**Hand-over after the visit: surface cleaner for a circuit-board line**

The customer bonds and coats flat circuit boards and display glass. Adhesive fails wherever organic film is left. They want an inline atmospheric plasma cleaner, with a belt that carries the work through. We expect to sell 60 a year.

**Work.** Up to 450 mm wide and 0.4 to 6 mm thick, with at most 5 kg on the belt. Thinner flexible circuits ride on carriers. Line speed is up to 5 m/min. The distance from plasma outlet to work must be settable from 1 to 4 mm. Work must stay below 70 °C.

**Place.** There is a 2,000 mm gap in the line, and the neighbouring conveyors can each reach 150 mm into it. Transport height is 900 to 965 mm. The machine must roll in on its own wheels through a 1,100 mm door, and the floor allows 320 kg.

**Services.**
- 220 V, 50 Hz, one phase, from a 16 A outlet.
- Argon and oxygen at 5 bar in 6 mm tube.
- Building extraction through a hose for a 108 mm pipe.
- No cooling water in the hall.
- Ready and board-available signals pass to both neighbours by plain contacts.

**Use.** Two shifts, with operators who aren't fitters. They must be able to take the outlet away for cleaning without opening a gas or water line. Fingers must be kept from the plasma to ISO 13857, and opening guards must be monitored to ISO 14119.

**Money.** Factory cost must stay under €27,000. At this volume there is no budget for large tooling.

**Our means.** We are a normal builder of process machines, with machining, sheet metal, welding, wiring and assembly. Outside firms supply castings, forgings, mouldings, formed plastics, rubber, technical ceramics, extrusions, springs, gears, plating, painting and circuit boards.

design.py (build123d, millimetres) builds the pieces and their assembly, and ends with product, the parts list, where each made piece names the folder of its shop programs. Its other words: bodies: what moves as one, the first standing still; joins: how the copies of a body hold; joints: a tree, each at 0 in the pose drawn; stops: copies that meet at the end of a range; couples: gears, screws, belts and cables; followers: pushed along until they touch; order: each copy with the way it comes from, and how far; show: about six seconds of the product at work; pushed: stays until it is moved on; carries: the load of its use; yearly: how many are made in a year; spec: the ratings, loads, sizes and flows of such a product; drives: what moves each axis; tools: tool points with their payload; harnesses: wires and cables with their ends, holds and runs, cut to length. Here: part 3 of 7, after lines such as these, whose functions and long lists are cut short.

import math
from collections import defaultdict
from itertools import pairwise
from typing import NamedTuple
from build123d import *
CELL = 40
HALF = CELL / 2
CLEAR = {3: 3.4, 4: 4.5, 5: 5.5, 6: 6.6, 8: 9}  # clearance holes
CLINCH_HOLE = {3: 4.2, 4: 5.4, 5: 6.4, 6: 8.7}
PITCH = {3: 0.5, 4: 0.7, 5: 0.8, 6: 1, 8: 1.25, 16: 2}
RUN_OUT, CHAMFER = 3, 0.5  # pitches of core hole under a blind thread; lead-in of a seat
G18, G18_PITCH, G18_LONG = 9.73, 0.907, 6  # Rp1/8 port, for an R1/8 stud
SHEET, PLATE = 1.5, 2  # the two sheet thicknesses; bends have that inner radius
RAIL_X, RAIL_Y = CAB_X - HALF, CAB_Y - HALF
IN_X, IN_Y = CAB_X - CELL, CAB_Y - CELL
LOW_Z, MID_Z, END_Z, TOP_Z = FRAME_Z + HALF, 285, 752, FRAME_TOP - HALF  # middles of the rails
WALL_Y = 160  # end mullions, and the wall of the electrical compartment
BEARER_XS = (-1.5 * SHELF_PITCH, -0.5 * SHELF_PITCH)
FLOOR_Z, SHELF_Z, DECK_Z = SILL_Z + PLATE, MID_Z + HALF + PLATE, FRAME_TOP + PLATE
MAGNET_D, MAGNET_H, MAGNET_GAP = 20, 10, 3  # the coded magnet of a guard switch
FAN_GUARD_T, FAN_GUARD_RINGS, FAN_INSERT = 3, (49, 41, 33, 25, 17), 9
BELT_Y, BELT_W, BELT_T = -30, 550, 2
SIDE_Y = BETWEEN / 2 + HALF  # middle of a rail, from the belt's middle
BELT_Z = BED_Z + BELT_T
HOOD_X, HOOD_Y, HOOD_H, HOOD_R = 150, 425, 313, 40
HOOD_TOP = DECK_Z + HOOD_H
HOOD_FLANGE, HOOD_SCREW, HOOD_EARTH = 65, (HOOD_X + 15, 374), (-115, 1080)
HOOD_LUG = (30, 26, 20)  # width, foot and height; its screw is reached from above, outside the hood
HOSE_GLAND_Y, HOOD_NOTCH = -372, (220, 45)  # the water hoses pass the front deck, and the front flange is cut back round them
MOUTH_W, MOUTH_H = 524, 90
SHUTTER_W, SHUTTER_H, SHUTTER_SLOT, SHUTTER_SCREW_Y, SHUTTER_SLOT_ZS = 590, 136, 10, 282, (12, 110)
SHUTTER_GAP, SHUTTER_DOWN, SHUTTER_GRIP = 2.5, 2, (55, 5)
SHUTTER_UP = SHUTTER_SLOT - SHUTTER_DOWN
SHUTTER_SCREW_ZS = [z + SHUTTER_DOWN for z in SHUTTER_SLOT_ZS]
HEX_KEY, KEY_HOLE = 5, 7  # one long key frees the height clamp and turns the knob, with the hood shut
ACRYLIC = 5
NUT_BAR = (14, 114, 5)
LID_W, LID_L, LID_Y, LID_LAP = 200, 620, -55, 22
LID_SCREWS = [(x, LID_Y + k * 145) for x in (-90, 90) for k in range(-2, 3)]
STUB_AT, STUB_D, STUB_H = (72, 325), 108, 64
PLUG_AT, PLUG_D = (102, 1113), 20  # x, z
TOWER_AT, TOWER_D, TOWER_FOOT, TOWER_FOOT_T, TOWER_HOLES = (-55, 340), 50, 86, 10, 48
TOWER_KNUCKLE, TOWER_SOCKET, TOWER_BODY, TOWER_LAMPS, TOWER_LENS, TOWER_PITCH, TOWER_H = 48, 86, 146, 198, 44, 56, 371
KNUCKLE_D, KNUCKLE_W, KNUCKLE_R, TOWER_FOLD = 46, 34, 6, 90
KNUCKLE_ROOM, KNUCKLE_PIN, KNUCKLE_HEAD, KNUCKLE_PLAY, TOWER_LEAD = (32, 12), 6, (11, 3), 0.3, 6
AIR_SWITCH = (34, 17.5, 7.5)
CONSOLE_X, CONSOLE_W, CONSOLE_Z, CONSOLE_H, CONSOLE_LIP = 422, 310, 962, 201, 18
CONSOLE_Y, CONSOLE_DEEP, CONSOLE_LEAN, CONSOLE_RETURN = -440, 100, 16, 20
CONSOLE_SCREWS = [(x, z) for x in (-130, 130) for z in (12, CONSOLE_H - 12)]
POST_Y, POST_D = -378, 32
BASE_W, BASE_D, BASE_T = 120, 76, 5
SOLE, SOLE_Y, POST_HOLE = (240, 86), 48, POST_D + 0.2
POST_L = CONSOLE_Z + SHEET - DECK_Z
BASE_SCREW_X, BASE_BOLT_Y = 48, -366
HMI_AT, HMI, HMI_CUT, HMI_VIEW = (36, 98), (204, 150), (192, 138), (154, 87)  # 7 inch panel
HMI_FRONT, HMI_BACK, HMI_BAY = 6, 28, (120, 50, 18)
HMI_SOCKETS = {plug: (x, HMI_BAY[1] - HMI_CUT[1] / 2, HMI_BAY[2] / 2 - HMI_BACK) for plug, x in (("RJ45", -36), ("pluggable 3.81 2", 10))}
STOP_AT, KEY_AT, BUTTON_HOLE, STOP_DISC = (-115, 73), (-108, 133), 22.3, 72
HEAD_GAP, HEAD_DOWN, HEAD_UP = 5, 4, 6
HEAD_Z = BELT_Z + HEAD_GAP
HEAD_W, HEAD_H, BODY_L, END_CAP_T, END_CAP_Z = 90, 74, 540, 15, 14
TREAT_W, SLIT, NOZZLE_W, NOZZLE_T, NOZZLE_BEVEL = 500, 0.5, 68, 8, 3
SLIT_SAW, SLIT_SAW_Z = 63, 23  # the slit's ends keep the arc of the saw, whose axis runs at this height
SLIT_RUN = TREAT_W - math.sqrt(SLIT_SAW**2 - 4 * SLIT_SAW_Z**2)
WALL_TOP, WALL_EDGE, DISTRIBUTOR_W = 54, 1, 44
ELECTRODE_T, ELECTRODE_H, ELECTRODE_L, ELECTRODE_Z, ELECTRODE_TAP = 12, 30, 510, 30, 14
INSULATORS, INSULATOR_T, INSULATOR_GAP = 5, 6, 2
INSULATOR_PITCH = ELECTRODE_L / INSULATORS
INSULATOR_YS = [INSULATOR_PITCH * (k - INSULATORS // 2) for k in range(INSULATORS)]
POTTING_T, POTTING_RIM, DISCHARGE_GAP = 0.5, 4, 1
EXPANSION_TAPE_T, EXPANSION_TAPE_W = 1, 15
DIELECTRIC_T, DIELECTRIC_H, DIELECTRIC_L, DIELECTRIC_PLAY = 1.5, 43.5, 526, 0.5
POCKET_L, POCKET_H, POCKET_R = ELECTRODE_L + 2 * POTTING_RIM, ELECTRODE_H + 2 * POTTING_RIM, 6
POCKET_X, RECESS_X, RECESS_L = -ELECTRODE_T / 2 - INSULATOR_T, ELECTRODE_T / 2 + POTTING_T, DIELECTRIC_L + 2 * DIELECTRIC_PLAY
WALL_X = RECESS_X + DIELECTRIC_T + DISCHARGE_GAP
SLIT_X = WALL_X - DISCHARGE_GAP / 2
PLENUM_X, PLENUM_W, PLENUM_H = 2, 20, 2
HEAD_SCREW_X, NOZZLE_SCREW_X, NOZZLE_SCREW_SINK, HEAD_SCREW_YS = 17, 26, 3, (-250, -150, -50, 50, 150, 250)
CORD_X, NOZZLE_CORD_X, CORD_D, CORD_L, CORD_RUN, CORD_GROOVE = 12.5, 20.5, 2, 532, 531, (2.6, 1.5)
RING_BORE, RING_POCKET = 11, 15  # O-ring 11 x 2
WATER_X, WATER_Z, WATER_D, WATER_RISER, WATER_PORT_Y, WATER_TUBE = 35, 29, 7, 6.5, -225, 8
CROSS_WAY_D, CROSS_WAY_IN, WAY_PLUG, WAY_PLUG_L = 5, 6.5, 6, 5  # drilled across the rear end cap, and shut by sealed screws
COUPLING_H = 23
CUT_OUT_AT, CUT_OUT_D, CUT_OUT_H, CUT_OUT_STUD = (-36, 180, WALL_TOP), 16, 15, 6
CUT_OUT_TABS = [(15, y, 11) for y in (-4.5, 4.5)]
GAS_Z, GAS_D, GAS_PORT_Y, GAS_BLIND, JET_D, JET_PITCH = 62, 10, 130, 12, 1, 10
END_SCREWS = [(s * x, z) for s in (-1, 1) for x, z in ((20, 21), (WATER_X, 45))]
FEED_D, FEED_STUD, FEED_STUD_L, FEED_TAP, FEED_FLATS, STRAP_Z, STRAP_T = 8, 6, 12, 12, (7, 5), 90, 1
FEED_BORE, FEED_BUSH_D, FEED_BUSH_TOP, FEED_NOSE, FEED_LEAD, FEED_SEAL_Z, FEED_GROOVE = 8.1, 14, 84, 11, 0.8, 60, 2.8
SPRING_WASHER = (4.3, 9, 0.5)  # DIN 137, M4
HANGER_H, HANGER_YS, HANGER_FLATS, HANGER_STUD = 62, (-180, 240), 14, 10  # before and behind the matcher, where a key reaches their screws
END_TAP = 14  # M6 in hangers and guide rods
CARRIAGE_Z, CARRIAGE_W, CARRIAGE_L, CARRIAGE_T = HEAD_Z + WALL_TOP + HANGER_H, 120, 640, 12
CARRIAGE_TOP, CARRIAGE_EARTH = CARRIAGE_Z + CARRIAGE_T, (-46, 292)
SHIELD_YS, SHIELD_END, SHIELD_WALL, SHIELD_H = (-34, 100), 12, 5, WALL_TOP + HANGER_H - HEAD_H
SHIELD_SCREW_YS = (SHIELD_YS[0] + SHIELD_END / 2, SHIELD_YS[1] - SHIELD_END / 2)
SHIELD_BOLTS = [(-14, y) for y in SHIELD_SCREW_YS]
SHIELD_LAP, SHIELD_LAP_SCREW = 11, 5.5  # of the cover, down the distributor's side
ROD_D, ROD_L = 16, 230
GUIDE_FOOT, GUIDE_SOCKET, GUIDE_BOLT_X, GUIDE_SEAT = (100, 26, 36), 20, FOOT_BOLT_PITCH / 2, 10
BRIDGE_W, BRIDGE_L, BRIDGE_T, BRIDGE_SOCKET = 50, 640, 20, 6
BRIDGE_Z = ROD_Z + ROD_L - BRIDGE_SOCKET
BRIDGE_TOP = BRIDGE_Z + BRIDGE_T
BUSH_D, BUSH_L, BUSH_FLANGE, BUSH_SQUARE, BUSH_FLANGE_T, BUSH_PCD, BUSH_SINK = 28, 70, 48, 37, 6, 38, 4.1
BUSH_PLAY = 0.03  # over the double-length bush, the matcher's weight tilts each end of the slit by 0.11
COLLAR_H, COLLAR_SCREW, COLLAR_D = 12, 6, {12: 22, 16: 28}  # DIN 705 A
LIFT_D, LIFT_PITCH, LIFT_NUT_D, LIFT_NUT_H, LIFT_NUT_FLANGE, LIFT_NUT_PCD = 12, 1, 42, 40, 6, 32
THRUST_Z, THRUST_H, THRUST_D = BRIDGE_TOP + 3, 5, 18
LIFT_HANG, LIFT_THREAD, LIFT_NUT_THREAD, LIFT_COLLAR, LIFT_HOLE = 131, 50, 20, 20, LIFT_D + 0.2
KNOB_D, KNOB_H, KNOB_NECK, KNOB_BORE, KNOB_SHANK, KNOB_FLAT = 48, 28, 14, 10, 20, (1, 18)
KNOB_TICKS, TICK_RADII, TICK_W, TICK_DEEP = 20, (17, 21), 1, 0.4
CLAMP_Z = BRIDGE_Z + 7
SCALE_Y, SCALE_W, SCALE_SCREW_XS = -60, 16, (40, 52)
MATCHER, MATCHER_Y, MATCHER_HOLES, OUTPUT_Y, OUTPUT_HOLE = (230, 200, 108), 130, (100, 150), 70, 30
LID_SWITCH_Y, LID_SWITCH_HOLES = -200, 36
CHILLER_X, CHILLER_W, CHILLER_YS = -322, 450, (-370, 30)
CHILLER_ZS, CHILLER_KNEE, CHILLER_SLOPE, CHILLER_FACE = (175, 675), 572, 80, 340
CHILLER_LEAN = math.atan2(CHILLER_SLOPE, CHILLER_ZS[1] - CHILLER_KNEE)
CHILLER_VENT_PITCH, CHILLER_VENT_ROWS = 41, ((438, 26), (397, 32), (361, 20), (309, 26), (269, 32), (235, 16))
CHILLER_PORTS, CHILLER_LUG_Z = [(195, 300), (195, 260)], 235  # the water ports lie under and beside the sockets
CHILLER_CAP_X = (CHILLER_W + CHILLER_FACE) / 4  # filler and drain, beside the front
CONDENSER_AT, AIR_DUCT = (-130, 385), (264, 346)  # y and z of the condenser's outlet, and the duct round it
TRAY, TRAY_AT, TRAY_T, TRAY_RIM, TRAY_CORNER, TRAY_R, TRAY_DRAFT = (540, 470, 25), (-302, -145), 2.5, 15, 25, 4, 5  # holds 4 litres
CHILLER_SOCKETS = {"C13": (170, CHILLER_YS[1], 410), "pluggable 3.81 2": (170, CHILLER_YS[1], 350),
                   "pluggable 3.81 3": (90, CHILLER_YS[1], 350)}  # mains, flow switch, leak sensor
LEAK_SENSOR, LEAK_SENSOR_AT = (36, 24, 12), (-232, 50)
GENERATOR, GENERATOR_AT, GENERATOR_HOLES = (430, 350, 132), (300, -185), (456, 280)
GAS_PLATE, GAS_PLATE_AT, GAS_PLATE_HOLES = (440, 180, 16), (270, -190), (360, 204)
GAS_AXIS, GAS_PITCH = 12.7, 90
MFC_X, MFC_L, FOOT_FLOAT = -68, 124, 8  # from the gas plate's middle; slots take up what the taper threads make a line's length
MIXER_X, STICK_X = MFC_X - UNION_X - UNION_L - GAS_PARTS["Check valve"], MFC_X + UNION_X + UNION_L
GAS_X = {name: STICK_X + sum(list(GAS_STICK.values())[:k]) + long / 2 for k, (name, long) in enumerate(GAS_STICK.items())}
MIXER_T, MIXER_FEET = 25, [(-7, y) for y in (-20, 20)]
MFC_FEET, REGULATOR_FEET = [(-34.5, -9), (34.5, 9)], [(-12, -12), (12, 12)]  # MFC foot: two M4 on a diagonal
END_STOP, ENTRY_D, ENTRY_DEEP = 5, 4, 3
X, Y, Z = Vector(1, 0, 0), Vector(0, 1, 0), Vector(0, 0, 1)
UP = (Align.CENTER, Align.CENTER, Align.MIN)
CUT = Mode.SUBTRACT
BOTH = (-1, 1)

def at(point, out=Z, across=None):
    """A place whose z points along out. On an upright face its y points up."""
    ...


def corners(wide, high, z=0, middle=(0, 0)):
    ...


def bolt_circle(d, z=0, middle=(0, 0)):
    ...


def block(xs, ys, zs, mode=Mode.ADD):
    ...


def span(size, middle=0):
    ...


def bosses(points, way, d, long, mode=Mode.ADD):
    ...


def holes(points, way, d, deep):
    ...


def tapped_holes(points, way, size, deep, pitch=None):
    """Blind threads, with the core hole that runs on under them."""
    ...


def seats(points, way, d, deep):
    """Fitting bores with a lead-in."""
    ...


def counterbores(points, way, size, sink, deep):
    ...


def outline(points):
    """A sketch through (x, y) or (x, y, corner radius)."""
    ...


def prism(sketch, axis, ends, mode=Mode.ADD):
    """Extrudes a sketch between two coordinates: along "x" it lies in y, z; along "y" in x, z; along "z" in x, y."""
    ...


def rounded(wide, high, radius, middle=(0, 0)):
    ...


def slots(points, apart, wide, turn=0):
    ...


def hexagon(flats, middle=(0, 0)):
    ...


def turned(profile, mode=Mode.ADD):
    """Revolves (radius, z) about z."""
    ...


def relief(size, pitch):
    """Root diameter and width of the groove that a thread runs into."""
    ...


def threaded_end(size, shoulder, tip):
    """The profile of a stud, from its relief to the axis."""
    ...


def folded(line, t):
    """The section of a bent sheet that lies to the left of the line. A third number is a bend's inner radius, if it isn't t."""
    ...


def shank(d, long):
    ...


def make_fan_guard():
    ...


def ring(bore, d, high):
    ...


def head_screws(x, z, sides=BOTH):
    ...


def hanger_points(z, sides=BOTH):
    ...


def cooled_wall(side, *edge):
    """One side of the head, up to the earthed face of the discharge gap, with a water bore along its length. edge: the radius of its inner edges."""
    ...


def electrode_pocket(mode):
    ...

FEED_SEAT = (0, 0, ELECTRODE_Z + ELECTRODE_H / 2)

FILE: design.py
def make_electrode_wall():
    """Earthed. The electrode is potted in its pocket, which the dielectric shuts; the lands at its ends meet the other wall, and set the discharge gap."""
    with BuildPart() as wall:
        cooled_wall(-1)
        block((RECESS_X, WALL_X), span(RECESS_L), (NOZZLE_T, WALL_TOP), CUT)
        electrode_pocket(CUT)
        prism(slots([(PLENUM_X, 0)], TREAT_W, PLENUM_W, 90), "z", (WALL_TOP - PLENUM_H, WALL_TOP), CUT)  # spreads the jets
        holes([FEED_SEAT], Z, FEED_NOSE, WALL_TOP)
        tapped_holes([CUT_OUT_AT], -Z, 4, 12)
    return wall.part


def make_cut_out():
    """Sits on the electrode's wall, where the water leaves it, and takes away the RF permit when it is hot."""
    with BuildPart() as thermostat:
        turned([(0, CUT_OUT_H), (CUT_OUT_D / 2 - 0.1, CUT_OUT_H, 1.5), (CUT_OUT_D / 2 - 0.1, 0), (2, 0), *shank(4, CUT_OUT_STUD)])
        prism(hexagon(CUT_OUT_D), "z", (0, 4))
        for x, y, z in CUT_OUT_TABS:
            block((0, x), span(4.8, y), span(0.8, z))
    return thermostat.part


def make_gas_distributor():
    """Two bores, one from each end, feed a row of jets over the electrode."""
    high = HEAD_H - WALL_TOP
    with BuildPart() as bar:
        block(span(DISTRIBUTOR_W), span(BODY_L), (WALL_TOP, HEAD_H))
        counterbores(head_screws(HEAD_SCREW_X, HEAD_H), -Z, 4, 5, high)
        turned([(0, WALL_TOP), (FEED_BUSH_D / 2 + FEED_LEAD, WALL_TOP), (FEED_BUSH_D / 2, WALL_TOP + FEED_LEAD), (FEED_BUSH_D / 2, HEAD_H), (0, HEAD_H)], CUT)
        tapped_holes([(*SHIELD_BOLTS[0], HEAD_H)], -Z, 4, 8)
        tapped_holes([(DISTRIBUTOR_W / 2, y, HEAD_H - SHIELD_LAP_SCREW) for y in SHIELD_SCREW_YS], -X, 4, 9)
        for k in BOTH:
            holes([(0, k * GAS_BLIND, GAS_Z)], k * Y, GAS_D, BODY_L / 2)
            holes([(0, k * GAS_PORT_Y, HEAD_H)], -Z, G18, HEAD_H - GAS_Z - 2)
            holes([(0, k * y, WALL_TOP) for y in range(15, TREAT_W // 2, JET_PITCH)], Z, JET_D, GAS_Z - WALL_TOP)
    return bar.part


def make_nozzle_plate():
    """Cooled by the walls; its narrow, deep slit takes three quarters of what heat is left in the gas.

    Its screws are undone from above; it then lies on the belt, and is drawn out for cleaning with no line opened.
    """
    with BuildPart() as plate:
        Box(NOZZLE_W, BODY_L, NOZZLE_T, align=UP)
        chamfer(plate.edges().group_by(Axis.Z)[0].filter_by(Axis.Y), NOZZLE_BEVEL)
        prism(slots([(0, SLIT_SAW_Z)], SLIT_RUN, SLIT_SAW), "x", span(SLIT, SLIT_X), CUT)
        holes(head_screws(NOZZLE_SCREW_X, 0), Z, 4, NOZZLE_T)
    return plate.part


def electrode_bar(mode):
    prism(rounded(ELECTRODE_T, ELECTRODE_H, WALL_EDGE, (0, ELECTRODE_Z)), "y", span(ELECTRODE_L), mode)


def make_electrode():
    """Powered electrode. It is dry: its 250 W pass through the insulators into the cooled wall, with a drop of 8 K."""
    with BuildPart() as electrode:
        electrode_bar(Mode.ADD)
        tapped_holes([FEED_SEAT], -Z, FEED_STUD, ELECTRODE_TAP)
    return electrode.part


def insulator_tile(y, mode):
    block((POCKET_X, POCKET_X + INSULATOR_T), span(INSULATOR_PITCH - INSULATOR_GAP, y), span(ELECTRODE_H - 2 * WALL_EDGE, ELECTRODE_Z), mode)


def make_insulator():
    with BuildPart() as tile:
        insulator_tile(0, Mode.ADD)
    return tile.part


def pocket_lining(mode):
    with BuildSketch() as band:
        with Locations((0, ELECTRODE_Z)):
            RectangleRounded(POCKET_L, POCKET_H, POCKET_R)
        offset(amount=-EXPANSION_TAPE_T, mode=CUT)
        with Locations((0, ELECTRODE_Z + POCKET_H / 2)):
            Rectangle(FEED_BUSH_D, POTTING_RIM, mode=CUT)
    prism(band.sketch, "x", (POCKET_X, POCKET_X + EXPANSION_TAPE_W), mode)


def make_expansion_tape():
    """Lines the pocket's sides, short of the rim and the bush, and gives as the shut-in potting warms and cools."""
    with BuildPart() as tape:
        pocket_lining(Mode.ADD)
    return tape.part


def make_potting():
    """Soft, heat-conducting silicone. It buries the electrode, its ends and the bush's nose, and leaves no gas behind the dielectric."""
    with BuildPart() as fill:
        electrode_pocket(Mode.ADD)
        pocket_lining(CUT)
        electrode_bar(CUT)
        for y in INSULATOR_YS:
            insulator_tile(y, CUT)
        holes([FEED_SEAT], Z, FEED_NOSE, POTTING_RIM)
    return fill.part


def make_dielectric():
    """One flat strip shuts the pocket, so that the gas meets no live metal. The soft potting holds it, and it slides on the rim as the wall warms."""
    with BuildPart() as strip:
        block((RECESS_X, RECESS_X + DIELECTRIC_T), span(DIELECTRIC_L), span(DIELECTRIC_H, ELECTRODE_Z))
    return strip.part


GAS_SEALS, WATER_SEALS = [(0, GAS_Z)], [(i * WATER_X, WATER_Z) for i in BOTH]
CROSS_WAYS = {i: (i * HEAD_W / 2, WATER_Z, CROSS_WAY_IN) for i in BOTH}


def end_cap(seals):
    w, top = HEAD_W / 2, DISTRIBUTOR_W / 2
    prism(outline([(-w, END_CAP_Z), (w, END_CAP_Z), (w, WALL_TOP), (top, HEAD_H), (-top, HEAD_H), (-w, WALL_TOP)]), "z", (0, END_CAP_T))
    counterbores([(x, y, END_CAP_T) for x, y in END_SCREWS], -Z, 5, 5, END_CAP_T)
    holes(seals, Z, RING_POCKET, CORD_GROOVE[1])


def make_head_end_cap():
    with BuildPart() as cap:
        end_cap(GAS_SEALS)
    return cap.part


def make_water_end_cap():
    """Its cross way leads all the water from one wall to the other: there is one path, and the flow switch sees it."""
    with BuildPart() as cap:
        end_cap(GAS_SEALS + WATER_SEALS)
        holes(WATER_SEALS, Z, CROSS_WAY_D + 1, CROSS_WAY_IN + CROSS_WAY_D / 2 + 0.5)
        holes([CROSS_WAYS[1]], -X, CROSS_WAY_D, HEAD_W)
        for i, mouth in CROSS_WAYS.items():
            holes([mouth], -i * X, WAY_PLUG, WAY_PLUG_L + 1.6 * PITCH[WAY_PLUG])
    return cap.part


def make_o_ring(bore, cord):
    with BuildPart() as seal:
        Torus((bore + cord) / 2, cord / 2)
    return seal.part


def make_seal_cord():
    with BuildPart() as cord:
        Cylinder(CORD_D / 2, CORD_L)
    return cord.part


def make_feed_bush():
    """Sheathes the rod in one piece. Its nose is pressed through the pocket's rim into the potting; an O-ring seals it in the distributor."""
    r, nose, seat, shoulder = FEED_BUSH_D / 2 - 0.1, FEED_NOSE / 2 + 0.04, FEED_SEAT[2], WALL_TOP - PLENUM_H
    low, high = span(FEED_GROOVE, FEED_SEAL_Z)
    with BuildPart() as bush:
        turned([(FEED_BORE / 2, seat), (nose - 0.3, seat), (nose, seat + 1), (nose, shoulder), (r, shoulder),
                (r, low), (RING_BORE / 2, low), (RING_BORE / 2, high), (r, high), (r, FEED_BUSH_TOP), (FEED_BORE / 2, FEED_BUSH_TOP)])
    return bush.part


def make_feed_rod():
    """Screwed down for good on the bare electrode, at 2.5 N m with high-strength threadlocker; it clamps no seal.

    The M6 stud's neck yields at 3.2 N m; the strap's M4 screw takes 1.2, and sends half of that down the rod.
    """
    seat, r, (flats, long) = FEED_SEAT[2], FEED_D / 2, FEED_FLATS
    with BuildPart() as rod:
        turned([*threaded_end(FEED_STUD, seat, seat - FEED_STUD_L)[::-1], (r, seat), (r, STRAP_Z), (0, STRAP_Z)])
        tapped_holes([(0, 0, STRAP_Z)], -Z, 4, FEED_TAP)
        for i in BOTH:
            block((i * flats / 2, i * FEED_D), span(FEED_D), (STRAP_Z - long, STRAP_Z), CUT)
    return rod.part


def make_spring_washer():
    return ring(*SPRING_WASHER)


def make_rf_strap():
    with BuildPart() as strap:
        prism(slots([(0, OUTPUT_Y / 2)], OUTPUT_Y, 16, 90), "z", (0, STRAP_T))
        holes([(0, 0)], Z, CLEAR[4], STRAP_T)
        holes([(0, OUTPUT_Y)], Z, CLEAR[5], STRAP_T)
    return strap.part


def make_rf_shield():
    """Surrounds the strap and carries the RF return from head to matcher.

    The front bolt clamps it between carriage and distributor. The rear one, under the matcher, only holds it to the carriage, where it stays.
    """
    side, (front, rear) = DISTRIBUTOR_W / 2, SHIELD_YS
    with BuildPart() as shield:
        block((-side, side), SHIELD_YS, (0, SHIELD_H))
        prism(outline([(SHIELD_WALL - side, front + SHIELD_END, 9), (side, front + SHIELD_END), (side, rear - SHIELD_END),
                       (SHIELD_WALL - side, rear - SHIELD_END, 9)]), "z", (0, SHIELD_H), CUT)
        holes(SHIELD_BOLTS[:1], Z, CLEAR[4], SHIELD_H)
        tapped_holes([(*SHIELD_BOLTS[1], SHIELD_H)], -Z, 4, 11)
        tapped_holes([(side, y, SHIELD_H / 2) for y in SHIELD_SCREW_YS], -X, 4, 9)
    return shield.part


SHIELD_COVER_SCREWS = [(y, z) for y in SHIELD_SCREW_YS for z in (SHIELD_H / 2, -SHIELD_LAP_SCREW)]


def make_rf_shield_cover():
    """Screwed to shield and distributor, it bonds the two at both ends."""
    with BuildPart() as cover:
        block(SHIELD_YS, (-SHIELD_LAP, SHIELD_H - 0.5), (0, SHEET))
        holes(SHIELD_COVER_SCREWS, Z, CLEAR[4], SHEET)
    return cover.part


ELBOW = {6: (14, 21), 8: (15, 23.5)}  # rise and reach for each tube
FITTING_H, INSERTED = 19, 17


def push_in(tube, ways):
    """An R1/8 stud with sockets for a tube along the given ways."""
    rise, reach = ELBOW[tube]
    with BuildPart() as fitting:
        bosses([(0, 0, 0)], -Z, G18, G18_LONG)
        prism(hexagon(13), "z", (0, 5))
        Cylinder(5.5, rise, align=UP)
        for way in ways:
            bosses([Z * rise - way * 6], way, tube + 6, reach + 3.5)
            bosses([Z * rise], way, tube + 4, reach)
        holes([(0, 0, -G18_LONG)], Z, tube - 2.4, G18_LONG + rise)
        for way in ways:
            holes([Z * rise - way * 3], way, tube - 2, reach)
            holes([Z * rise + way * reach], -way, tube + 0.2, INSERTED)
    return fitting.part


def make_water_elbow():
    return push_in(WATER_TUBE, [X])


def make_water_coupling():
    """With its elbow plug latched in. Both halves shut as they part, so that the head comes off without a spill."""
    plug = make_water_elbow()
    with BuildPart() as coupling:
        bosses([(0, 0, 0)], -Z, G18, G18_LONG)
        prism(hexagon(17), "z", (0, 6))
        Cylinder(8, COUPLING_H, align=UP)
        block((0, 12), span(10), (COUPLING_H - 7, COUPLING_H - 1))  # thumb latch
        Hole(WATER_TUBE / 2 - 1.2)
        add(Pos(Z=COUPLING_H) * plug)
    return coupling.part


def make_gas_elbow():
    return push_in(6, [X])


def make_gas_tee():
    return push_in(6, [X, -X])


def make_gas_fitting():
    with BuildPart() as fitting:
        turned([(0, -G18_LONG), (G18 / 2, -G18_LONG), (G18 / 2, 0), (5.9, 0), (5.9, FITTING_H - 2.5), (5, FITTING_H - 2.5), (5, FITTING_H), (0, FITTING_H)])
        prism(hexagon(13), "z", (0, 5))
        Hole(2.25)
        holes([(0, 0, FITTING_H)], -Z, 6.2, INSERTED)
    return fitting.part


# ---------------------------------------------------------------- height stage


def make_hanger():
    with BuildPart() as post:
        prism(hexagon(HANGER_FLATS), "z", (0, HANGER_H))
        turned([(0, 0), *threaded_end(6, 0, -HANGER_STUD)])
        tapped_holes([(0, 0, HANGER_H)], -Z, 6, END_TAP)
    return post.part


def make_carriage():
    t = CARRIAGE_T
    with BuildPart() as plate:
        prism(rounded(CARRIAGE_W, CARRIAGE_L, 20), "z", (0, t))
        for k in BOTH:
            seats([(0, k * SIDE_Y, t)], -Z, BUSH_D, t)
            holes(bolt_circle(BUSH_PCD, middle=(0, k * SIDE_Y)), Z, 4, t)
        holes([(0, OUTPUT_Y)], Z, OUTPUT_HOLE, t)
        holes(bolt_circle(LIFT_NUT_PCD) + [(x, SCALE_Y) for x in SCALE_SCREW_XS], Z, 4, t)
        holes(corners(*MATCHER_HOLES, middle=(0, MATCHER_Y)), Z, CLEAR[5], t)
        holes([CARRIAGE_EARTH], Z, 5, t)
        counterbores(hanger_points(t), -Z, 6, 7, t)
        counterbores([(x, y, t) for x, y in SHIELD_BOLTS], -Z, 4, 5, t)
    return plate.part


def make_guide_foot():
    high = GUIDE_FOOT[2]
    with BuildPart() as foot:
        Box(*GUIDE_FOOT, align=UP)
        seats([(0, 0, high)], -Z, ROD_D, GUIDE_SOCKET)
        counterbores([(0, 0, 0)], Z, 6, 7, high)
        counterbores([(k * GUIDE_BOLT_X, 0, high) for k in BOTH], -Z, 8, high - GUIDE_SEAT, high)
    return foot.part


def make_guide_rod():
    with BuildPart() as rod:
        Cylinder(ROD_D / 2 - 0.005, ROD_L, align=UP)
        chamfer(rod.edges().filter_by(GeomType.CIRCLE), 0.5)
        for z, way in ((0, Z), (ROD_L, -Z)):
            tapped_holes([(0, 0, z)], way, 6, END_TAP)
    return rod.part


def make_bridge():
    with BuildPart() as beam:
        prism(rounded(BRIDGE_W, BRIDGE_L, 8), "z", (0, BRIDGE_T))
        seats([(0, k * SIDE_Y) for k in BOTH], Z, ROD_D, BRIDGE_SOCKET)
        counterbores([(0, k * SIDE_Y, BRIDGE_T) for k in BOTH], -Z, 6, 5, BRIDGE_T)
        holes([(0, 0)], Z, LIFT_HOLE, BRIDGE_T)
        seats([(0, 0, BRIDGE_T)], -Z, THRUST_D, 6)
        holes([(0, 0, CLAMP_Z - BRIDGE_Z)], X, 6, BRIDGE_W / 2)
        tapped_holes([(0, y, BRIDGE_T) for y in span(LID_SWITCH_HOLES, LID_SWITCH_Y)], -Z, 4, 10)
    return beam.part


def make_ball_bush():
    with BuildPart() as bush:
        Cylinder(BUSH_D / 2, BUSH_L - BUSH_FLANGE_T, align=UP)
        bosses([(0, 0, 0)], -Z, BUSH_FLANGE, BUSH_FLANGE_T)
        block(span(BUSH_SQUARE), span(BUSH_SQUARE), span(2 * BUSH_L), Mode.INTERSECT)
        counterbores(bolt_circle(BUSH_PCD, -BUSH_FLANGE_T), Z, 4, BUSH_SINK, BUSH_FLANGE_T)
        Hole((ROD_D - 0.01 + BUSH_PLAY) / 2)
    return bush.part

def collar(bore):
    with BuildPart() as part:
        add(ring(bore, COLLAR_D[bore], COLLAR_H))
        holes([(0, 0, COLLAR_H / 2)], X, COLLAR_SCREW, bore)
    return part.part


def make_stop_collar():
    return collar(ROD_D)


def make_screw_collar():
    return collar(LIFT_D)


def make_thrust_bush():
    seat = THRUST_D / 2 + 0.02  # r7
    with BuildPart() as bush:
        turned([(LIFT_D / 2 + 0.02, -5), (seat, -5), (seat, 0), (12, 0), (12, 3), (LIFT_D / 2 + 0.02, 3)])
    return bush.part


def make_lift_screw():
    """Hangs by its collar; the lower end is threaded M12 x 1."""
    r, top, tip, run = LIFT_D / 2, THRUST_H + KNOB_SHANK, KNOB_BORE / 2 - 0.02, LIFT_THREAD - LIFT_HANG
    root, wide = relief(LIFT_D, LIFT_PITCH)
    with BuildPart() as screw:
        turned([(0, -LIFT_HANG), (root / 2, -LIFT_HANG), (r, r - root / 2 - LIFT_HANG), (r, run), (root / 2, run),
                (root / 2, run + wide), (r, run + wide), (r, 0),
                (LIFT_COLLAR / 2, 0), (LIFT_COLLAR / 2, THRUST_H), (tip, THRUST_H), (tip, top - CHAMFER), (tip - CHAMFER, top), (0, top)])
        block((KNOB_BORE / 2 - KNOB_FLAT[0], r), span(KNOB_BORE), (top - KNOB_FLAT[1], top), CUT)  # flat for the knob's set screw
    return screw.part


def make_lift_nut():
    r = LIFT_D / 2
    with BuildPart() as nut:
        turned([(r + 1, 0), (LIFT_NUT_D / 2, 0), (LIFT_NUT_D / 2, LIFT_NUT_FLANGE), (11, LIFT_NUT_FLANGE), (11, LIFT_NUT_H),
                (r, LIFT_NUT_H), (r, LIFT_NUT_H - LIFT_NUT_THREAD), (r + 1, LIFT_NUT_H - LIFT_NUT_THREAD)])
        holes(bolt_circle(LIFT_NUT_PCD), Z, CLEAR[4], LIFT_NUT_FLANGE)
    return nut.part


def make_height_knob():
    """One tick is 0.05 of head height."""
    r = KNOB_D / 2
    with BuildPart() as knob:
        turned([(0, 0), (11, 0), (11, KNOB_NECK), (r - 1, KNOB_NECK), (r, KNOB_NECK + 1), (r, KNOB_H - 1), (r - 1, KNOB_H), (0, KNOB_H)])
        holes([(0, 0)], Z, KNOB_BORE, KNOB_SHANK + 0.5)
        holes([(0, 0)], Z, KNOB_BORE - 0.3, KNOB_SHANK + 1)
        prism(hexagon(HEX_KEY + 0.1), "z", (0, KNOB_H), CUT)
        holes([(0, 0, KNOB_NECK / 2)], X, 4, 11)
        with BuildSketch(Plane.XY.offset(KNOB_H)):
            with PolarLocations(sum(TICK_RADII) / 2, KNOB_TICKS, 180 / KNOB_TICKS):
                SlotCenterToCenter(TICK_RADII[1] - TICK_RADII[0], TICK_W)
        extrude(amount=-TICK_DEEP, mode=CUT)
    return knob.part


def make_clamp_screw():
    with BuildPart() as screw:
        turned([(0, 15), (12, 15, 1), (12, 10), (6, 10), (6, 0), (3, 0), *shank(6, 30)])
        prism(hexagon(HEX_KEY), "z", (10, 15), CUT)
    return screw.part


SCALE_X, SCALE_INDEX = BRIDGE_W / 2 + 1, BRIDGE_TOP - CARRIAGE_TOP
SCALE_TICKS = [(SCALE_INDEX + mm, 12 if mm % 5 == 0 else 6) for mm in range(-HEAD_UP, HEAD_DOWN + 1)]  # height, length


def make_height_scale():
    """Rides on the carriage and is read at the bridge's top edge."""
    with BuildPart() as scale_strip:
        prism(folded([(SCALE_X, SCALE_INDEX + 14), (SCALE_X, 0), (CARRIAGE_W / 2, 0)], SHEET), "y", span(SCALE_W))
        holes([(x, 0) for x in SCALE_SCREW_XS], Z, CLEAR[4], SHEET)
        for z, long in SCALE_TICKS:
            block((SCALE_X, SCALE_X + 0.3), span(long), span(0.2, z), CUT)
    return scale_strip.part


def n_jack(point, way):
    """Type N jack, 5/8-24."""
    with Locations(at(point, way)):
        Box(25.4, 25.4, 2, align=UP)
    bosses([point], way, 15.88, 18)
    holes([Vector(point) + way * 18], -way, 8.1, 9.2)
    bosses([Vector(point) + way * 8], way, 3, 5)


N_PLUG_RISE, N_PLUG_REACH = 36, 38


def make_n_plug():
    """Angled type N plug; z = 0 is the wall that carries the jack, and the cable leaves along x."""
    with BuildPart() as plug:
        turned([(7.94, 8), (10.25, 8), (10.25, 26), (7.5, 26), (7.5, N_PLUG_RISE), (0, N_PLUG_RISE), (0, 18), (7.94, 18)])
        block(span(17), span(17), span(17, N_PLUG_RISE))
        bosses([(0, 0, N_PLUG_RISE)], X, 13, N_PLUG_REACH)
    return plug.part


SOCKETS = {"D-sub 9": (31, 12.5, 6), "D-sub 15": (39, 12.5, 6), "C13": (30, 23, 3), "RJ45": (16, 15, 1),
           "pluggable 3.81 2": (10, 8, 1), "pluggable 3.81 3": (14, 8, 1)}  # by their plugs


def panel_socket(point, out, plug, row=None):
    with Locations(at(point, out, row)):
        Box(*SOCKETS[plug], align=UP)


MATCHER_JACK, MATCHER_SOCKET = (85, MATCHER[1] / 2, 70), (-70, MATCHER[1] / 2, 70)


def make_matcher():
    stud, drop = (0, OUTPUT_Y - MATCHER_Y, 0), CARRIAGE_TOP - HEAD_Z - STRAP_Z - STRAP_T
    with BuildPart() as case:
        prism(rounded(*MATCHER[:2], 4), "z", (0, MATCHER[2]))
        prism(slots([(x, y) for x in (-45, 45) for y in range(-70, 71, 20)], 56, 5), "z", (MATCHER[2] - 2, MATCHER[2]), CUT)
        for d, long in ((22, drop - 8), (10, drop), (5, drop + 8)):
            bosses([stud], -Z, d, long)
        holes(corners(*MATCHER_HOLES), Z, 5, 10)
        n_jack(MATCHER_JACK, Y)
        panel_socket(MATCHER_SOCKET, Y, "D-sub 9")
    return case.part


LID_SOCKET = (0, 12, 22)


def make_lid_switch():
    with BuildPart() as switch:
        prism(rounded(18, LID_SWITCH_HOLES + 12, 3), "z", (0, PLATE))
        Box(18, 24, HOOD_TOP - BRIDGE_TOP - MAGNET_H - MAGNET_GAP, align=UP)
        holes([(0, y) for y in span(LID_SWITCH_HOLES)], Z, CLEAR[4], PLATE)
        holes([LID_SOCKET], -Y, 8, 6)  # M8 socket
    return switch.part


# ---------------------------------------------------------------- hood and light tower

SHUTTER_SCREWS = [(BELT_Y + k * SHUTTER_SCREW_Y, z) for k in BOTH for z in SHUTTER_SCREW_ZS]


def make_hood_wrapper():
    foot, r, under = HOOD_Y - HOOD_FLANGE, HOOD_R - SHEET, HOOD_H - SHEET
    with BuildPart() as hood:
        prism(folded([(foot, 0), (HOOD_Y, 0), (HOOD_Y, HOOD_H, r), (-HOOD_Y, HOOD_H, r), (-HOOD_Y, 0), (-foot, 0)], SHEET), "x", span(2 * (HOOD_X - SHEET)))
        prism(rounded(LID_W - 2 * LID_LAP, LID_L - 2 * LID_LAP, 8, (0, LID_Y)), "z", (under, HOOD_H), CUT)
        holes([(x, y, under) for x, y in LID_SCREWS] + corners(TOWER_HOLES, TOWER_HOLES, under, TOWER_AT), Z, CLINCH_HOLE[4], SHEET)
        holes([(*TOWER_AT, under)], Z, 14, SHEET)
        holes([(*STUB_AT, under)], Z, STUB_D - 2 * PLATE, SHEET)
        prism(rounded(HOOD_NOTCH[0], 2 * HOOD_NOTCH[1], 8, (0, -foot)), "z", (0, SHEET), CUT)
        holes([(PLUG_AT[0], -HOOD_Y, PLUG_AT[1] - DECK_Z)], Y, PLUG_D, SHEET)
    return hood.part


def make_hood_side():
    front, rear = span(MOUTH_W, BELT_Y)
    with BuildPart() as side:
        prism(outline([(-HOOD_Y, 0, 2 * SHEET), (front, 0), (front, MOUTH_H, 3), (rear, MOUTH_H, 3), (rear, 0), (HOOD_Y, 0, 2 * SHEET),
                       (HOOD_Y, HOOD_H, HOOD_R), (-HOOD_Y, HOOD_H, HOOD_R)]), "z", span(SHEET))
        prism(slots([(y, z + SHUTTER_UP - SHUTTER_SLOT / 2) for y, z in SHUTTER_SCREWS], SHUTTER_SLOT + 4 - CLEAR[4], CLEAR[4], 90), "z", span(SHEET), CUT)
        with Locations((BELT_Y, CLAMP_Z - DECK_Z)):
            Hole(KEY_HOLE / 2)
    return side.part


def make_hood_lug():
    """Welded outside on a hood side; its foot is screwed down on the deck from above."""
    wide, long, high = HOOD_LUG
    with BuildPart() as lug:
        prism(folded([(0, high), (0, 0), (long, 0)], PLATE), "y", span(wide))
        holes([(HOOD_SCREW[0] - HOOD_X, 0)], Z, CLEAR[5], PLATE)
    return lug.part


def make_exhaust_stub():
    """The plant's extraction draws room air past the head and out here, at about 35 C."""
    return ring(STUB_D - 2 * PLATE, STUB_D, STUB_H)


AIR_CLAMPS = [(-AIR_SWITCH[0] / 2, y, FAN_GUARD_T + AIR_SWITCH[2] / 2) for y in span(5)]


def make_air_flow_switch():
    """Under the exhaust stub: the draught lifts a flap, whose magnet closes a reed contact."""
    long, wide, high = AIR_SWITCH
    with BuildPart() as switch:
        add(make_fan_guard())
        prism(rounded(long, wide, 1.5), "z", (FAN_GUARD_T, FAN_GUARD_T + high))
        block(span(long - 10), span(wide - 5), (0, FAN_GUARD_T + high), CUT)
        block((5 - long / 2, long / 2 - 6), span(wide - 7), (high, high + 1))  # flap
        holes(AIR_CLAMPS, X, ENTRY_D, ENTRY_DEEP)
    return switch.part


def make_hood_lid():
    with BuildPart() as lid:
        prism(rounded(LID_W, LID_L, 4, (0, LID_Y)), "z", (0, ACRYLIC))
        holes(LID_SCREWS, Z, 5, ACRYLIC)
        holes([(0, BELT_Y)], Z, KEY_HOLE, ACRYLIC)
    return lid.part


def make_shutter():
    """Its tongue reaches down between the rails; its shoulders meet them as the screws reach the slots' lower ends. A key in the middle hole lifts it level."""
    with BuildPart() as shutter:
        prism(rounded(SHUTTER_W, SHUTTER_H, 3, (BELT_Y, SHUTTER_DOWN + SHUTTER_H / 2)), "z", span(ACRYLIC))
        prism(rounded(BELT_W, MOUTH_H, 3, (BELT_Y, BELT_Z + SHUTTER_GAP - DECK_Z + MOUTH_H / 2)), "z", span(ACRYLIC))
        with Locations(*SHUTTER_SCREWS):
            Hole(CLEAR[4] / 2)
        with Locations((BELT_Y, SHUTTER_GRIP[0])):
            Hole(SHUTTER_GRIP[1] / 2)
    return shutter.part


NUT_BAR_HOLES = [(0, y, NUT_BAR[2]) for y in span(SHUTTER_SCREW_ZS[1] - SHUTTER_SCREW_ZS[0])]


def make_shutter_bar():
    """Takes two screws behind the acrylic, so that a shutter is freed and clamped from outside with one key."""
    wide, long, thick = NUT_BAR
    with BuildPart() as strip:
        prism(rounded(wide, long, 3), "z", (0, thick))
        holes(NUT_BAR_HOLES, -Z, 4, thick)
    return strip.part


def make_hole_plug():
    r = PLUG_D / 2
    with BuildPart() as plug:
        turned([(0, 1.6), (r + 2, 1.6, 1.2), (r + 2, 0), (r, 0), (r, -SHEET), (r + 0.4, -SHEET), (r - 0.5, -9), (r - 1.2, -9), (r - 1.2, 0), (0, 0)])
        with Locations((0, 0, -10)):
            with PolarLocations(r, 6):
                Box(6, 2, 9.5, align=UP, mode=CUT)
    return plug.part


def knuckle_half(side):
    """Ends a neck in one cup of the knuckle, and clears it for the other. The leads pass round the pivot, inside the cups."""
    middle, (room, room_wide) = [(0, 0, TOWER_KNUCKLE)], KNUCKLE_ROOM
    with BuildPart(mode=Mode.PRIVATE) as cup:
        bosses(middle, side * Y, KNUCKLE_D, KNUCKLE_W / 2)
        fillet(cup.edges().sort_by(Axis((0, 0, 0), side * Y))[-1], KNUCKLE_R)
    add(cup.part)
    holes(middle, -side * Y, KNUCKLE_D + 2 * KNUCKLE_PLAY, KNUCKLE_W / 2)
    holes(middle, side * Y, room, room_wide / 2)


def make_tower_foot():
    """With the rear half of the knuckle that folds the tower for transport, and the pivot screw that clamps it; their face teeth are left off"""
    with BuildPart() as foot:
        turned([(0, 0), (TOWER_FOOT / 2, 0), (TOWER_FOOT / 2, TOWER_FOOT_T, 3), (15, TOWER_FOOT_T), (13, TOWER_KNUCKLE), (0, TOWER_KNUCKLE)])
        knuckle_half(1)
        holes(corners(TOWER_HOLES, TOWER_HOLES), Z, CLEAR[4], TOWER_FOOT_T)
        holes([(0, 0)], Z, TOWER_LEAD, TOWER_KNUCKLE)
        bosses([(0, -KNUCKLE_W / 2, TOWER_KNUCKLE)], Y, KNUCKLE_PIN, KNUCKLE_W)
        bosses([(0, -KNUCKLE_W / 2, TOWER_KNUCKLE)], Y, *KNUCKLE_HEAD)
        prism(hexagon(4, (0, TOWER_KNUCKLE)), "y", (-KNUCKLE_W / 2, 2 - KNUCKLE_W / 2), CUT)
    return foot.part


def make_tower_knuckle():
    """The half that folds, with the pole's socket."""
    face, (head, sink) = [(0, -KNUCKLE_W / 2, TOWER_KNUCKLE)], KNUCKLE_HEAD
    with BuildPart() as knuckle:
        turned([(0, TOWER_KNUCKLE), (13, TOWER_KNUCKLE), (12, TOWER_SOCKET), (0, TOWER_SOCKET)])
        knuckle_half(-1)
        holes([(0, 0, TOWER_SOCKET)], -Z, 18, 14)
        holes([(0, 0, TOWER_KNUCKLE)], Z, TOWER_LEAD, TOWER_SOCKET)
        holes(face, Y, KNUCKLE_PIN + KNUCKLE_PLAY, KNUCKLE_W / 2)
        holes(face, Y, head + 2 * KNUCKLE_PLAY, sink)
    return knuckle.part


def make_tower_pole():
    return ring(14, 18, TOWER_BODY - TOWER_SOCKET + 28)


def make_tower_body():
    r = TOWER_D / 2
    necks = [p for k in range(3) for z in [TOWER_LAMPS + k * TOWER_PITCH] for p in ((r, z), (r - 3, z), (r - 3, z + TOWER_LENS), (r, z + TOWER_LENS))]
    with BuildPart() as body:
        turned([(0, TOWER_BODY + 14), (9, TOWER_BODY + 14), (9, TOWER_BODY), (12, TOWER_BODY), (13, TOWER_BODY + 10), (r, TOWER_BODY + 12, 4), *necks,
                (r, TOWER_H, 3), (0, TOWER_H)])
    return body.part


def make_tower_lens():
    return ring(TOWER_D - 6, TOWER_D, TOWER_LENS)


# ---------------------------------------------------------------- console: about the middle of its lower front edge

CONSOLE_BACK = CONSOLE_DEEP - SHEET
CONSOLE_BROW = (CONSOLE_H - CONSOLE_LIP) * math.tan(math.radians(CONSOLE_LEAN))
CONSOLE_LINE = [(CONSOLE_BACK, CONSOLE_H), (CONSOLE_BROW, CONSOLE_H), (0, CONSOLE_LIP), (0, 0), (CONSOLE_BACK, 0)]
CONSOLE_FACE = Location((0, 0, CONSOLE_LIP), (90 - CONSOLE_LEAN, 0, 0))


def make_console_shell():
    with BuildPart() as shell:
        prism(folded([(CONSOLE_BACK, CONSOLE_H - CONSOLE_RETURN), *CONSOLE_LINE, (CONSOLE_BACK, CONSOLE_RETURN)], SHEET), "x", span(CONSOLE_W - 2 * SHEET))
        with BuildSketch(Plane(CONSOLE_FACE)):
            with Locations(HMI_AT):
                Rectangle(*HMI_CUT)
            with Locations(STOP_AT, KEY_AT):
                Circle(BUTTON_HOLE / 2)
            with Locations((KEY_AT[0], KEY_AT[1] + 11)):
                Rectangle(3.2, 4)  # notch against turning
        extrude(amount=SHEET + 0.5, both=True, mode=CUT)
        holes([(0, POST_Y - CONSOLE_Y)], Z, POST_HOLE, SHEET)
        holes([(x, CONSOLE_BACK, z) for x, z in CONSOLE_SCREWS], -Y, CLINCH_HOLE[4], SHEET)
    return shell.part


def make_console_side():
    with BuildPart() as side:
        prism(outline([(*p, 2 * SHEET) for p in CONSOLE_LINE]), "z", span(SHEET))
    return side.part


def make_console_back():
    with BuildPart() as back:
        prism(rounded(CONSOLE_W, CONSOLE_H - 4, 3, (0, CONSOLE_H / 2)), "z", (0, SHEET))
        holes(CONSOLE_SCREWS, Z, CLEAR[4], SHEET)
    return back.part


def make_console_post():
    return ring(POST_D - 2 * PLATE, POST_D, POST_L)


def make_console_sole():
    """Lies in the shell's bottom, and carries a push on the console from its folds into the post."""
    with BuildPart() as sole:
        prism(rounded(*SOLE, 5, (0, SOLE_Y)), "z", (0, BASE_T))
        holes([(0, POST_Y - CONSOLE_Y)], Z, POST_HOLE, BASE_T)
    return sole.part


def make_console_base():
    with BuildPart() as base:
        prism(rounded(BASE_W, BASE_D, 5), "z", (0, BASE_T))
        holes([(i * BASE_SCREW_X, y + IN_Y) for i in BOTH for y in (-RAIL_Y, BASE_BOLT_Y)], Z, CLEAR[6], BASE_T)
        holes([(0, POST_Y + IN_Y)], Z, POST_D - 2 * PLATE, BASE_T)
    return base.part


def make_touch_panel():
    with BuildPart() as housing:
        prism(rounded(*HMI, 4), "z", (0, HMI_FRONT))
        chamfer(housing.edges().group_by(Axis.Z)[-1], 1.5)
        block(span(HMI_CUT[0] - 0.4), span(HMI_CUT[1] - 0.4), (-HMI_BACK, 0))
        block(span(HMI_VIEW[0]), span(HMI_VIEW[1]), (HMI_FRONT - 1.5, HMI_FRONT), CUT)
        holes([(i * (HMI_CUT[0] / 2 - 12), k * 40, -HMI_BACK) for i in BOTH for k in BOTH], Z, 4, 9)
        block(span(HMI_BAY[0]), (-HMI_CUT[1] / 2, HMI_BAY[1] - HMI_CUT[1] / 2), (-HMI_BACK, HMI_BAY[2] - HMI_BACK), CUT)  # bay for the plugs
        for plug, point in HMI_SOCKETS.items():
            panel_socket(point, -Y, plug)
    return housing.part


def make_touch_screen():
    with BuildPart() as screen:
        block(span(HMI_VIEW[0]), span(HMI_VIEW[1]), (HMI_FRONT - 1.5, HMI_FRONT - 0.3))
    return screen.part


def make_touch_panel_clamp():
    edge = HMI_CUT[0] / 2
    with BuildPart() as clamp:
        prism(folded([(edge - 20, -HMI_BACK - SHEET), (edge + 4, -HMI_BACK - SHEET), (edge + 4, -SHEET)], SHEET), "y", span(100))
        holes([(edge - 12, k * 40, -HMI_BACK) for k in BOTH], -Z, CLEAR[4], SHEET)
    return clamp.part


def make_stop_disc():
    return ring(BUTTON_HOLE, STOP_DISC, 1)


def make_stop_body():
    with BuildPart() as body:
        turned([(0, -13), (11, -13), (11, 0), (14.75, 0), (14.75, 11, 1.2), (9.1, 11), (9.1, 5), (0, 5)])
    return body.part


def make_stop_head():
    with BuildPart() as head:
        turned([(0, 10), (9, 10), (9, 20), (20, 20, 1.5), (20, 39, 9.5), (0, 39)])
    return head.part


STOP_CLAMPS, KEY_CLAMPS = corners(10, 28, -47), [(4.9, y, -38) for y in span(30)]


def make_stop_contacts():
    with BuildPart() as contacts:
        prism(rounded(29.5, 29.5, 2), "z", (-19, -13))
        block(span(19.7), span(38), (-47, -19))
        holes(STOP_CLAMPS, Z, 6.5, 3)
    return contacts.part


def make_key_switch_body():
    with BuildPart() as body:
        turned([(0, -2), (8, -2), (8, -16), (11, -16), (11, -13), (10.5, -13), (10.5, -12), (11, -12), (11, 0), (15, 0), (15, 9, 2),
                (9.6, 9), (9.6, 2), (0, 2)])
        block(span(3), (10, 12.7), (-1.4, 0))
    return body.part


def make_key_switch_lock():
    with BuildPart() as lock:
        bosses([(0, 0, 2)], Z, 19, 8.5)
        with BuildSketch(Plane.YZ):
            with Locations((0, 17)):
                Rectangle(8, 14)
            with Locations((0, 32)):
                RectangleRounded(24, 20, 7)
            with Locations((0, 37)):
                Circle(2.5, mode=CUT)
        extrude(amount=1, both=True)
    return lock.part


def make_key_switch_contacts():
    with BuildPart() as contacts:
        block(span(30), span(34), (-20, -12))
        block(span(9.8), span(40), (-45, -20))
        holes([(0, 0, -12)], -Z, 22.1, 4)
        for i in BOTH:  # sprung catches in the barrel's groove
            block((i * 10, i * 13.5), span(6), (-19, -12), CUT)
            prism(outline([(i * x, z) for x, z in ((11, -19), (11, -13), (10.6, -13), (11, -12), (12, -12), (12, -19))]), "y", span(3))
        holes([(0, y, -45) for _, y, _ in KEY_CLAMPS], Z, 6.5, 3)
        holes(KEY_CLAMPS, -X, ENTRY_D, ENTRY_DEEP)
    return contacts.part


# ---------------------------------------------------------------- chiller, generator and gas lines

CHILLER_BROW = Location((0, CHILLER_YS[0], CHILLER_KNEE), (90 - math.degrees(CHILLER_LEAN), 0, 0))
CHILLER_LINE = [(CHILLER_YS[0], CHILLER_KNEE), (CHILLER_YS[0] + CHILLER_SLOPE, CHILLER_ZS[1])]
CHILLER_SKIN = 3


def make_chiller_case():
    (front, rear), (low, top) = CHILLER_YS, CHILLER_ZS
    with BuildPart() as case:
        prism(outline([(front, low), *[(*p, CHILLER_SKIN) for p in CHILLER_LINE], (rear, top, 8), (rear, low)]), "x", span(CHILLER_W))
        for i in BOTH:  # condenser louvres: in at the right, out at the left
            prism(slots([(CONDENSER_AT[0], z) for z in range(low + 60, top - 120, 30)], 220, 10), "x", (i * CHILLER_W / 2, i * (CHILLER_W / 2 - 3)), CUT)
        with Locations(CHILLER_BROW * Location((CHILLER_CAP_X, 50))):  # filler cap
            Cylinder(22, 16, align=UP)
        bosses([(CHILLER_CAP_X, front, low + 30)], -Y, 20, 12)  # drain cock
        holes([(x, rear, z) for x, z in CHILLER_PORTS], -Y, G18, 12)
        holes([(x - CHILLER_X, rear, CHILLER_LUG_Z) for x in BEARER_XS], -Y, 5, 12)
        for plug, point in CHILLER_SOCKETS.items():
            panel_socket(point, Y, plug)
    return case.part


def make_chiller_front():
    front = CHILLER_YS[0]
    with BuildPart() as face:
        prism(folded([(front, CHILLER_ZS[0] + 18), *CHILLER_LINE], CHILLER_SKIN), "x", span(CHILLER_FACE))
        with BuildSketch(Plane.XZ.offset(-front)):
            for z, high in CHILLER_VENT_ROWS:
                with Locations((0, z)):
                    with GridLocations(CHILLER_VENT_PITCH, 0, 7, 1):
                        Rectangle(27, high)
            with Locations((0, CHILLER_KNEE - 36)):
                Rectangle(80, 42)  # water level window
        extrude(amount=CHILLER_SKIN, mode=CUT)
    return face.part


def make_chiller_keypad():
    with BuildPart() as keypad:
        with BuildSketch():
            RectangleRounded(186, 104, 6)
            Rectangle(56, 80, mode=CUT)  # display
        extrude(amount=2)
        with BuildSketch(Plane.XY.offset(2)):
            with GridLocations(116, 0, 2, 1):
                Ellipse(27, 44)
        extrude(amount=1)
    return keypad.part


def make_chiller_castor():
    high = CHILLER_ZS[0] - FLOOR_Z - TRAY_T
    with BuildPart() as castor:
        bosses([(-11, 0, 20)], X, 40, 22)
        block(span(28), span(30), (16, high))
    return castor.part


def make_chiller_bracket():
    """From the chiller's back to the inner rail, so that it can't roll."""
    reach, rise = WALL_Y - HALF - PLATE - CHILLER_YS[1], MID_Z - CHILLER_LUG_Z
    with BuildPart() as bracket:
        prism(folded([(reach, rise + 14), (reach, 22), (0, 22), (0, -14)], PLATE), "x", span(CELL))
        holes([(0, 0, 0), (0, reach, rise)], Y, CLEAR[5], PLATE)
    return bracket.part


def tray_form(wall=0, margin=0):
    """The tray's hollow, grown by wall, under a plate that reaches margin beyond its rim."""
    long, wide, high = TRAY
    with BuildPart() as form:
        with BuildSketch(Plane.XY.offset(high - wall)):
            RectangleRounded(long + 2 * (wall - TRAY_RIM), wide + 2 * (wall - TRAY_RIM), TRAY_CORNER + wall)
        extrude(amount=TRAY_T - high, taper=TRAY_DRAFT)
        fillet(form.edges().group_by(Axis.Z)[0], TRAY_R + wall)
        block(span(long + 2 * margin), span(wide + 2 * margin), (high - wall, high + TRAY_RIM))
        fillet(form.faces().filter_by(Plane.XY).sort_by(Axis.Z)[1].inner_wires()[0].edges(), TRAY_R + TRAY_T - wall)
    return form.part


def make_drip_tray():
    """Under the chiller, its fittings and the hoses' lowest loops."""
    with BuildPart() as tray:
        add(tray_form(TRAY_T))
        add(tray_form(), mode=CUT)
    return tray.part


def make_leak_sensor():
    """Lies in the drip tray. When it is wet the chiller stops its pump, and the flow switch takes away the RF permit."""
    long, wide, high = LEAK_SENSOR
    with BuildPart() as probe:
        prism(rounded(long, wide, 4), "z", (0, high))
        block(span(long - 12), span(wide), (0, 1), CUT)  # the water runs in under its prism
    return probe.part


GENERATOR_JACK = (-170, GENERATOR[1] / 2, 80)
GENERATOR_SOCKETS = {plug: (x, GENERATOR[1] / 2, z)
                     for plug, x, z in (("D-sub 9", -90, 100), ("D-sub 15", -90, 50), ("C13", 170, 60))}  # matcher, control, mains


def make_rf_generator():
    wide, deep, high = GENERATOR
    with BuildPart() as case:
        Box(wide, deep, high, align=UP)
        Box(GENERATOR_HOLES[0] + 24, GENERATOR_HOLES[1] + 30, PLATE, align=UP)
        holes(corners(*GENERATOR_HOLES), Z, CLEAR[5], PLATE)
        block(span(120, -120), (-deep / 2, 1.5 - deep / 2), span(44, 84), CUT)  # display
        bosses([(x, -deep / 2, 34) for x in (-165, -135, -105, -75)], -Y, 12, 3)
        bosses([(-20, -deep / 2, 70)], -Y, 30, 12)
        prism(slots([(x, high / 2) for x in range(40, 200, 14)], 80, 6, 90), "y", (-deep / 2, 3 - deep / 2), CUT)
        holes([(60, deep / 2, high / 2)], -Y, 112, 3)  # fan
        n_jack(GENERATOR_JACK, Y)
        for plug, point in GENERATOR_SOCKETS.items():
            panel_socket(point, Y, plug)
    return case.part


GAS_FEET = [(middle + x, k * GAS_PITCH / 2 + y) for k in BOTH for middle, feet in ((MFC_X, MFC_FEET), (GAS_X["Gas regulator"], REGULATOR_FEET)) for x, y in feet]
MIXER_SCREWS = [(MIXER_X + x, y) for x, y in MIXER_FEET]


def make_gas_plate():
    long, wide, high = GAS_PLATE
    edge, rim = wide / 2, GAS_PLATE_HOLES[1] / 2 + 9
    with BuildPart() as plate:
        prism(folded([(rim, PLATE), (edge, PLATE), (edge, high), (-edge, high), (-edge, PLATE), (-rim, PLATE)], PLATE), "x", span(long))
        holes(corners(*GAS_PLATE_HOLES), Z, CLEAR[4], PLATE)
        holes(MIXER_SCREWS, Z, CLEAR[4], high)
        prism(slots(GAS_FEET, FOOT_FLOAT, CLEAR[4]), "z", (high - PLATE, high), CUT)
    return plate.part
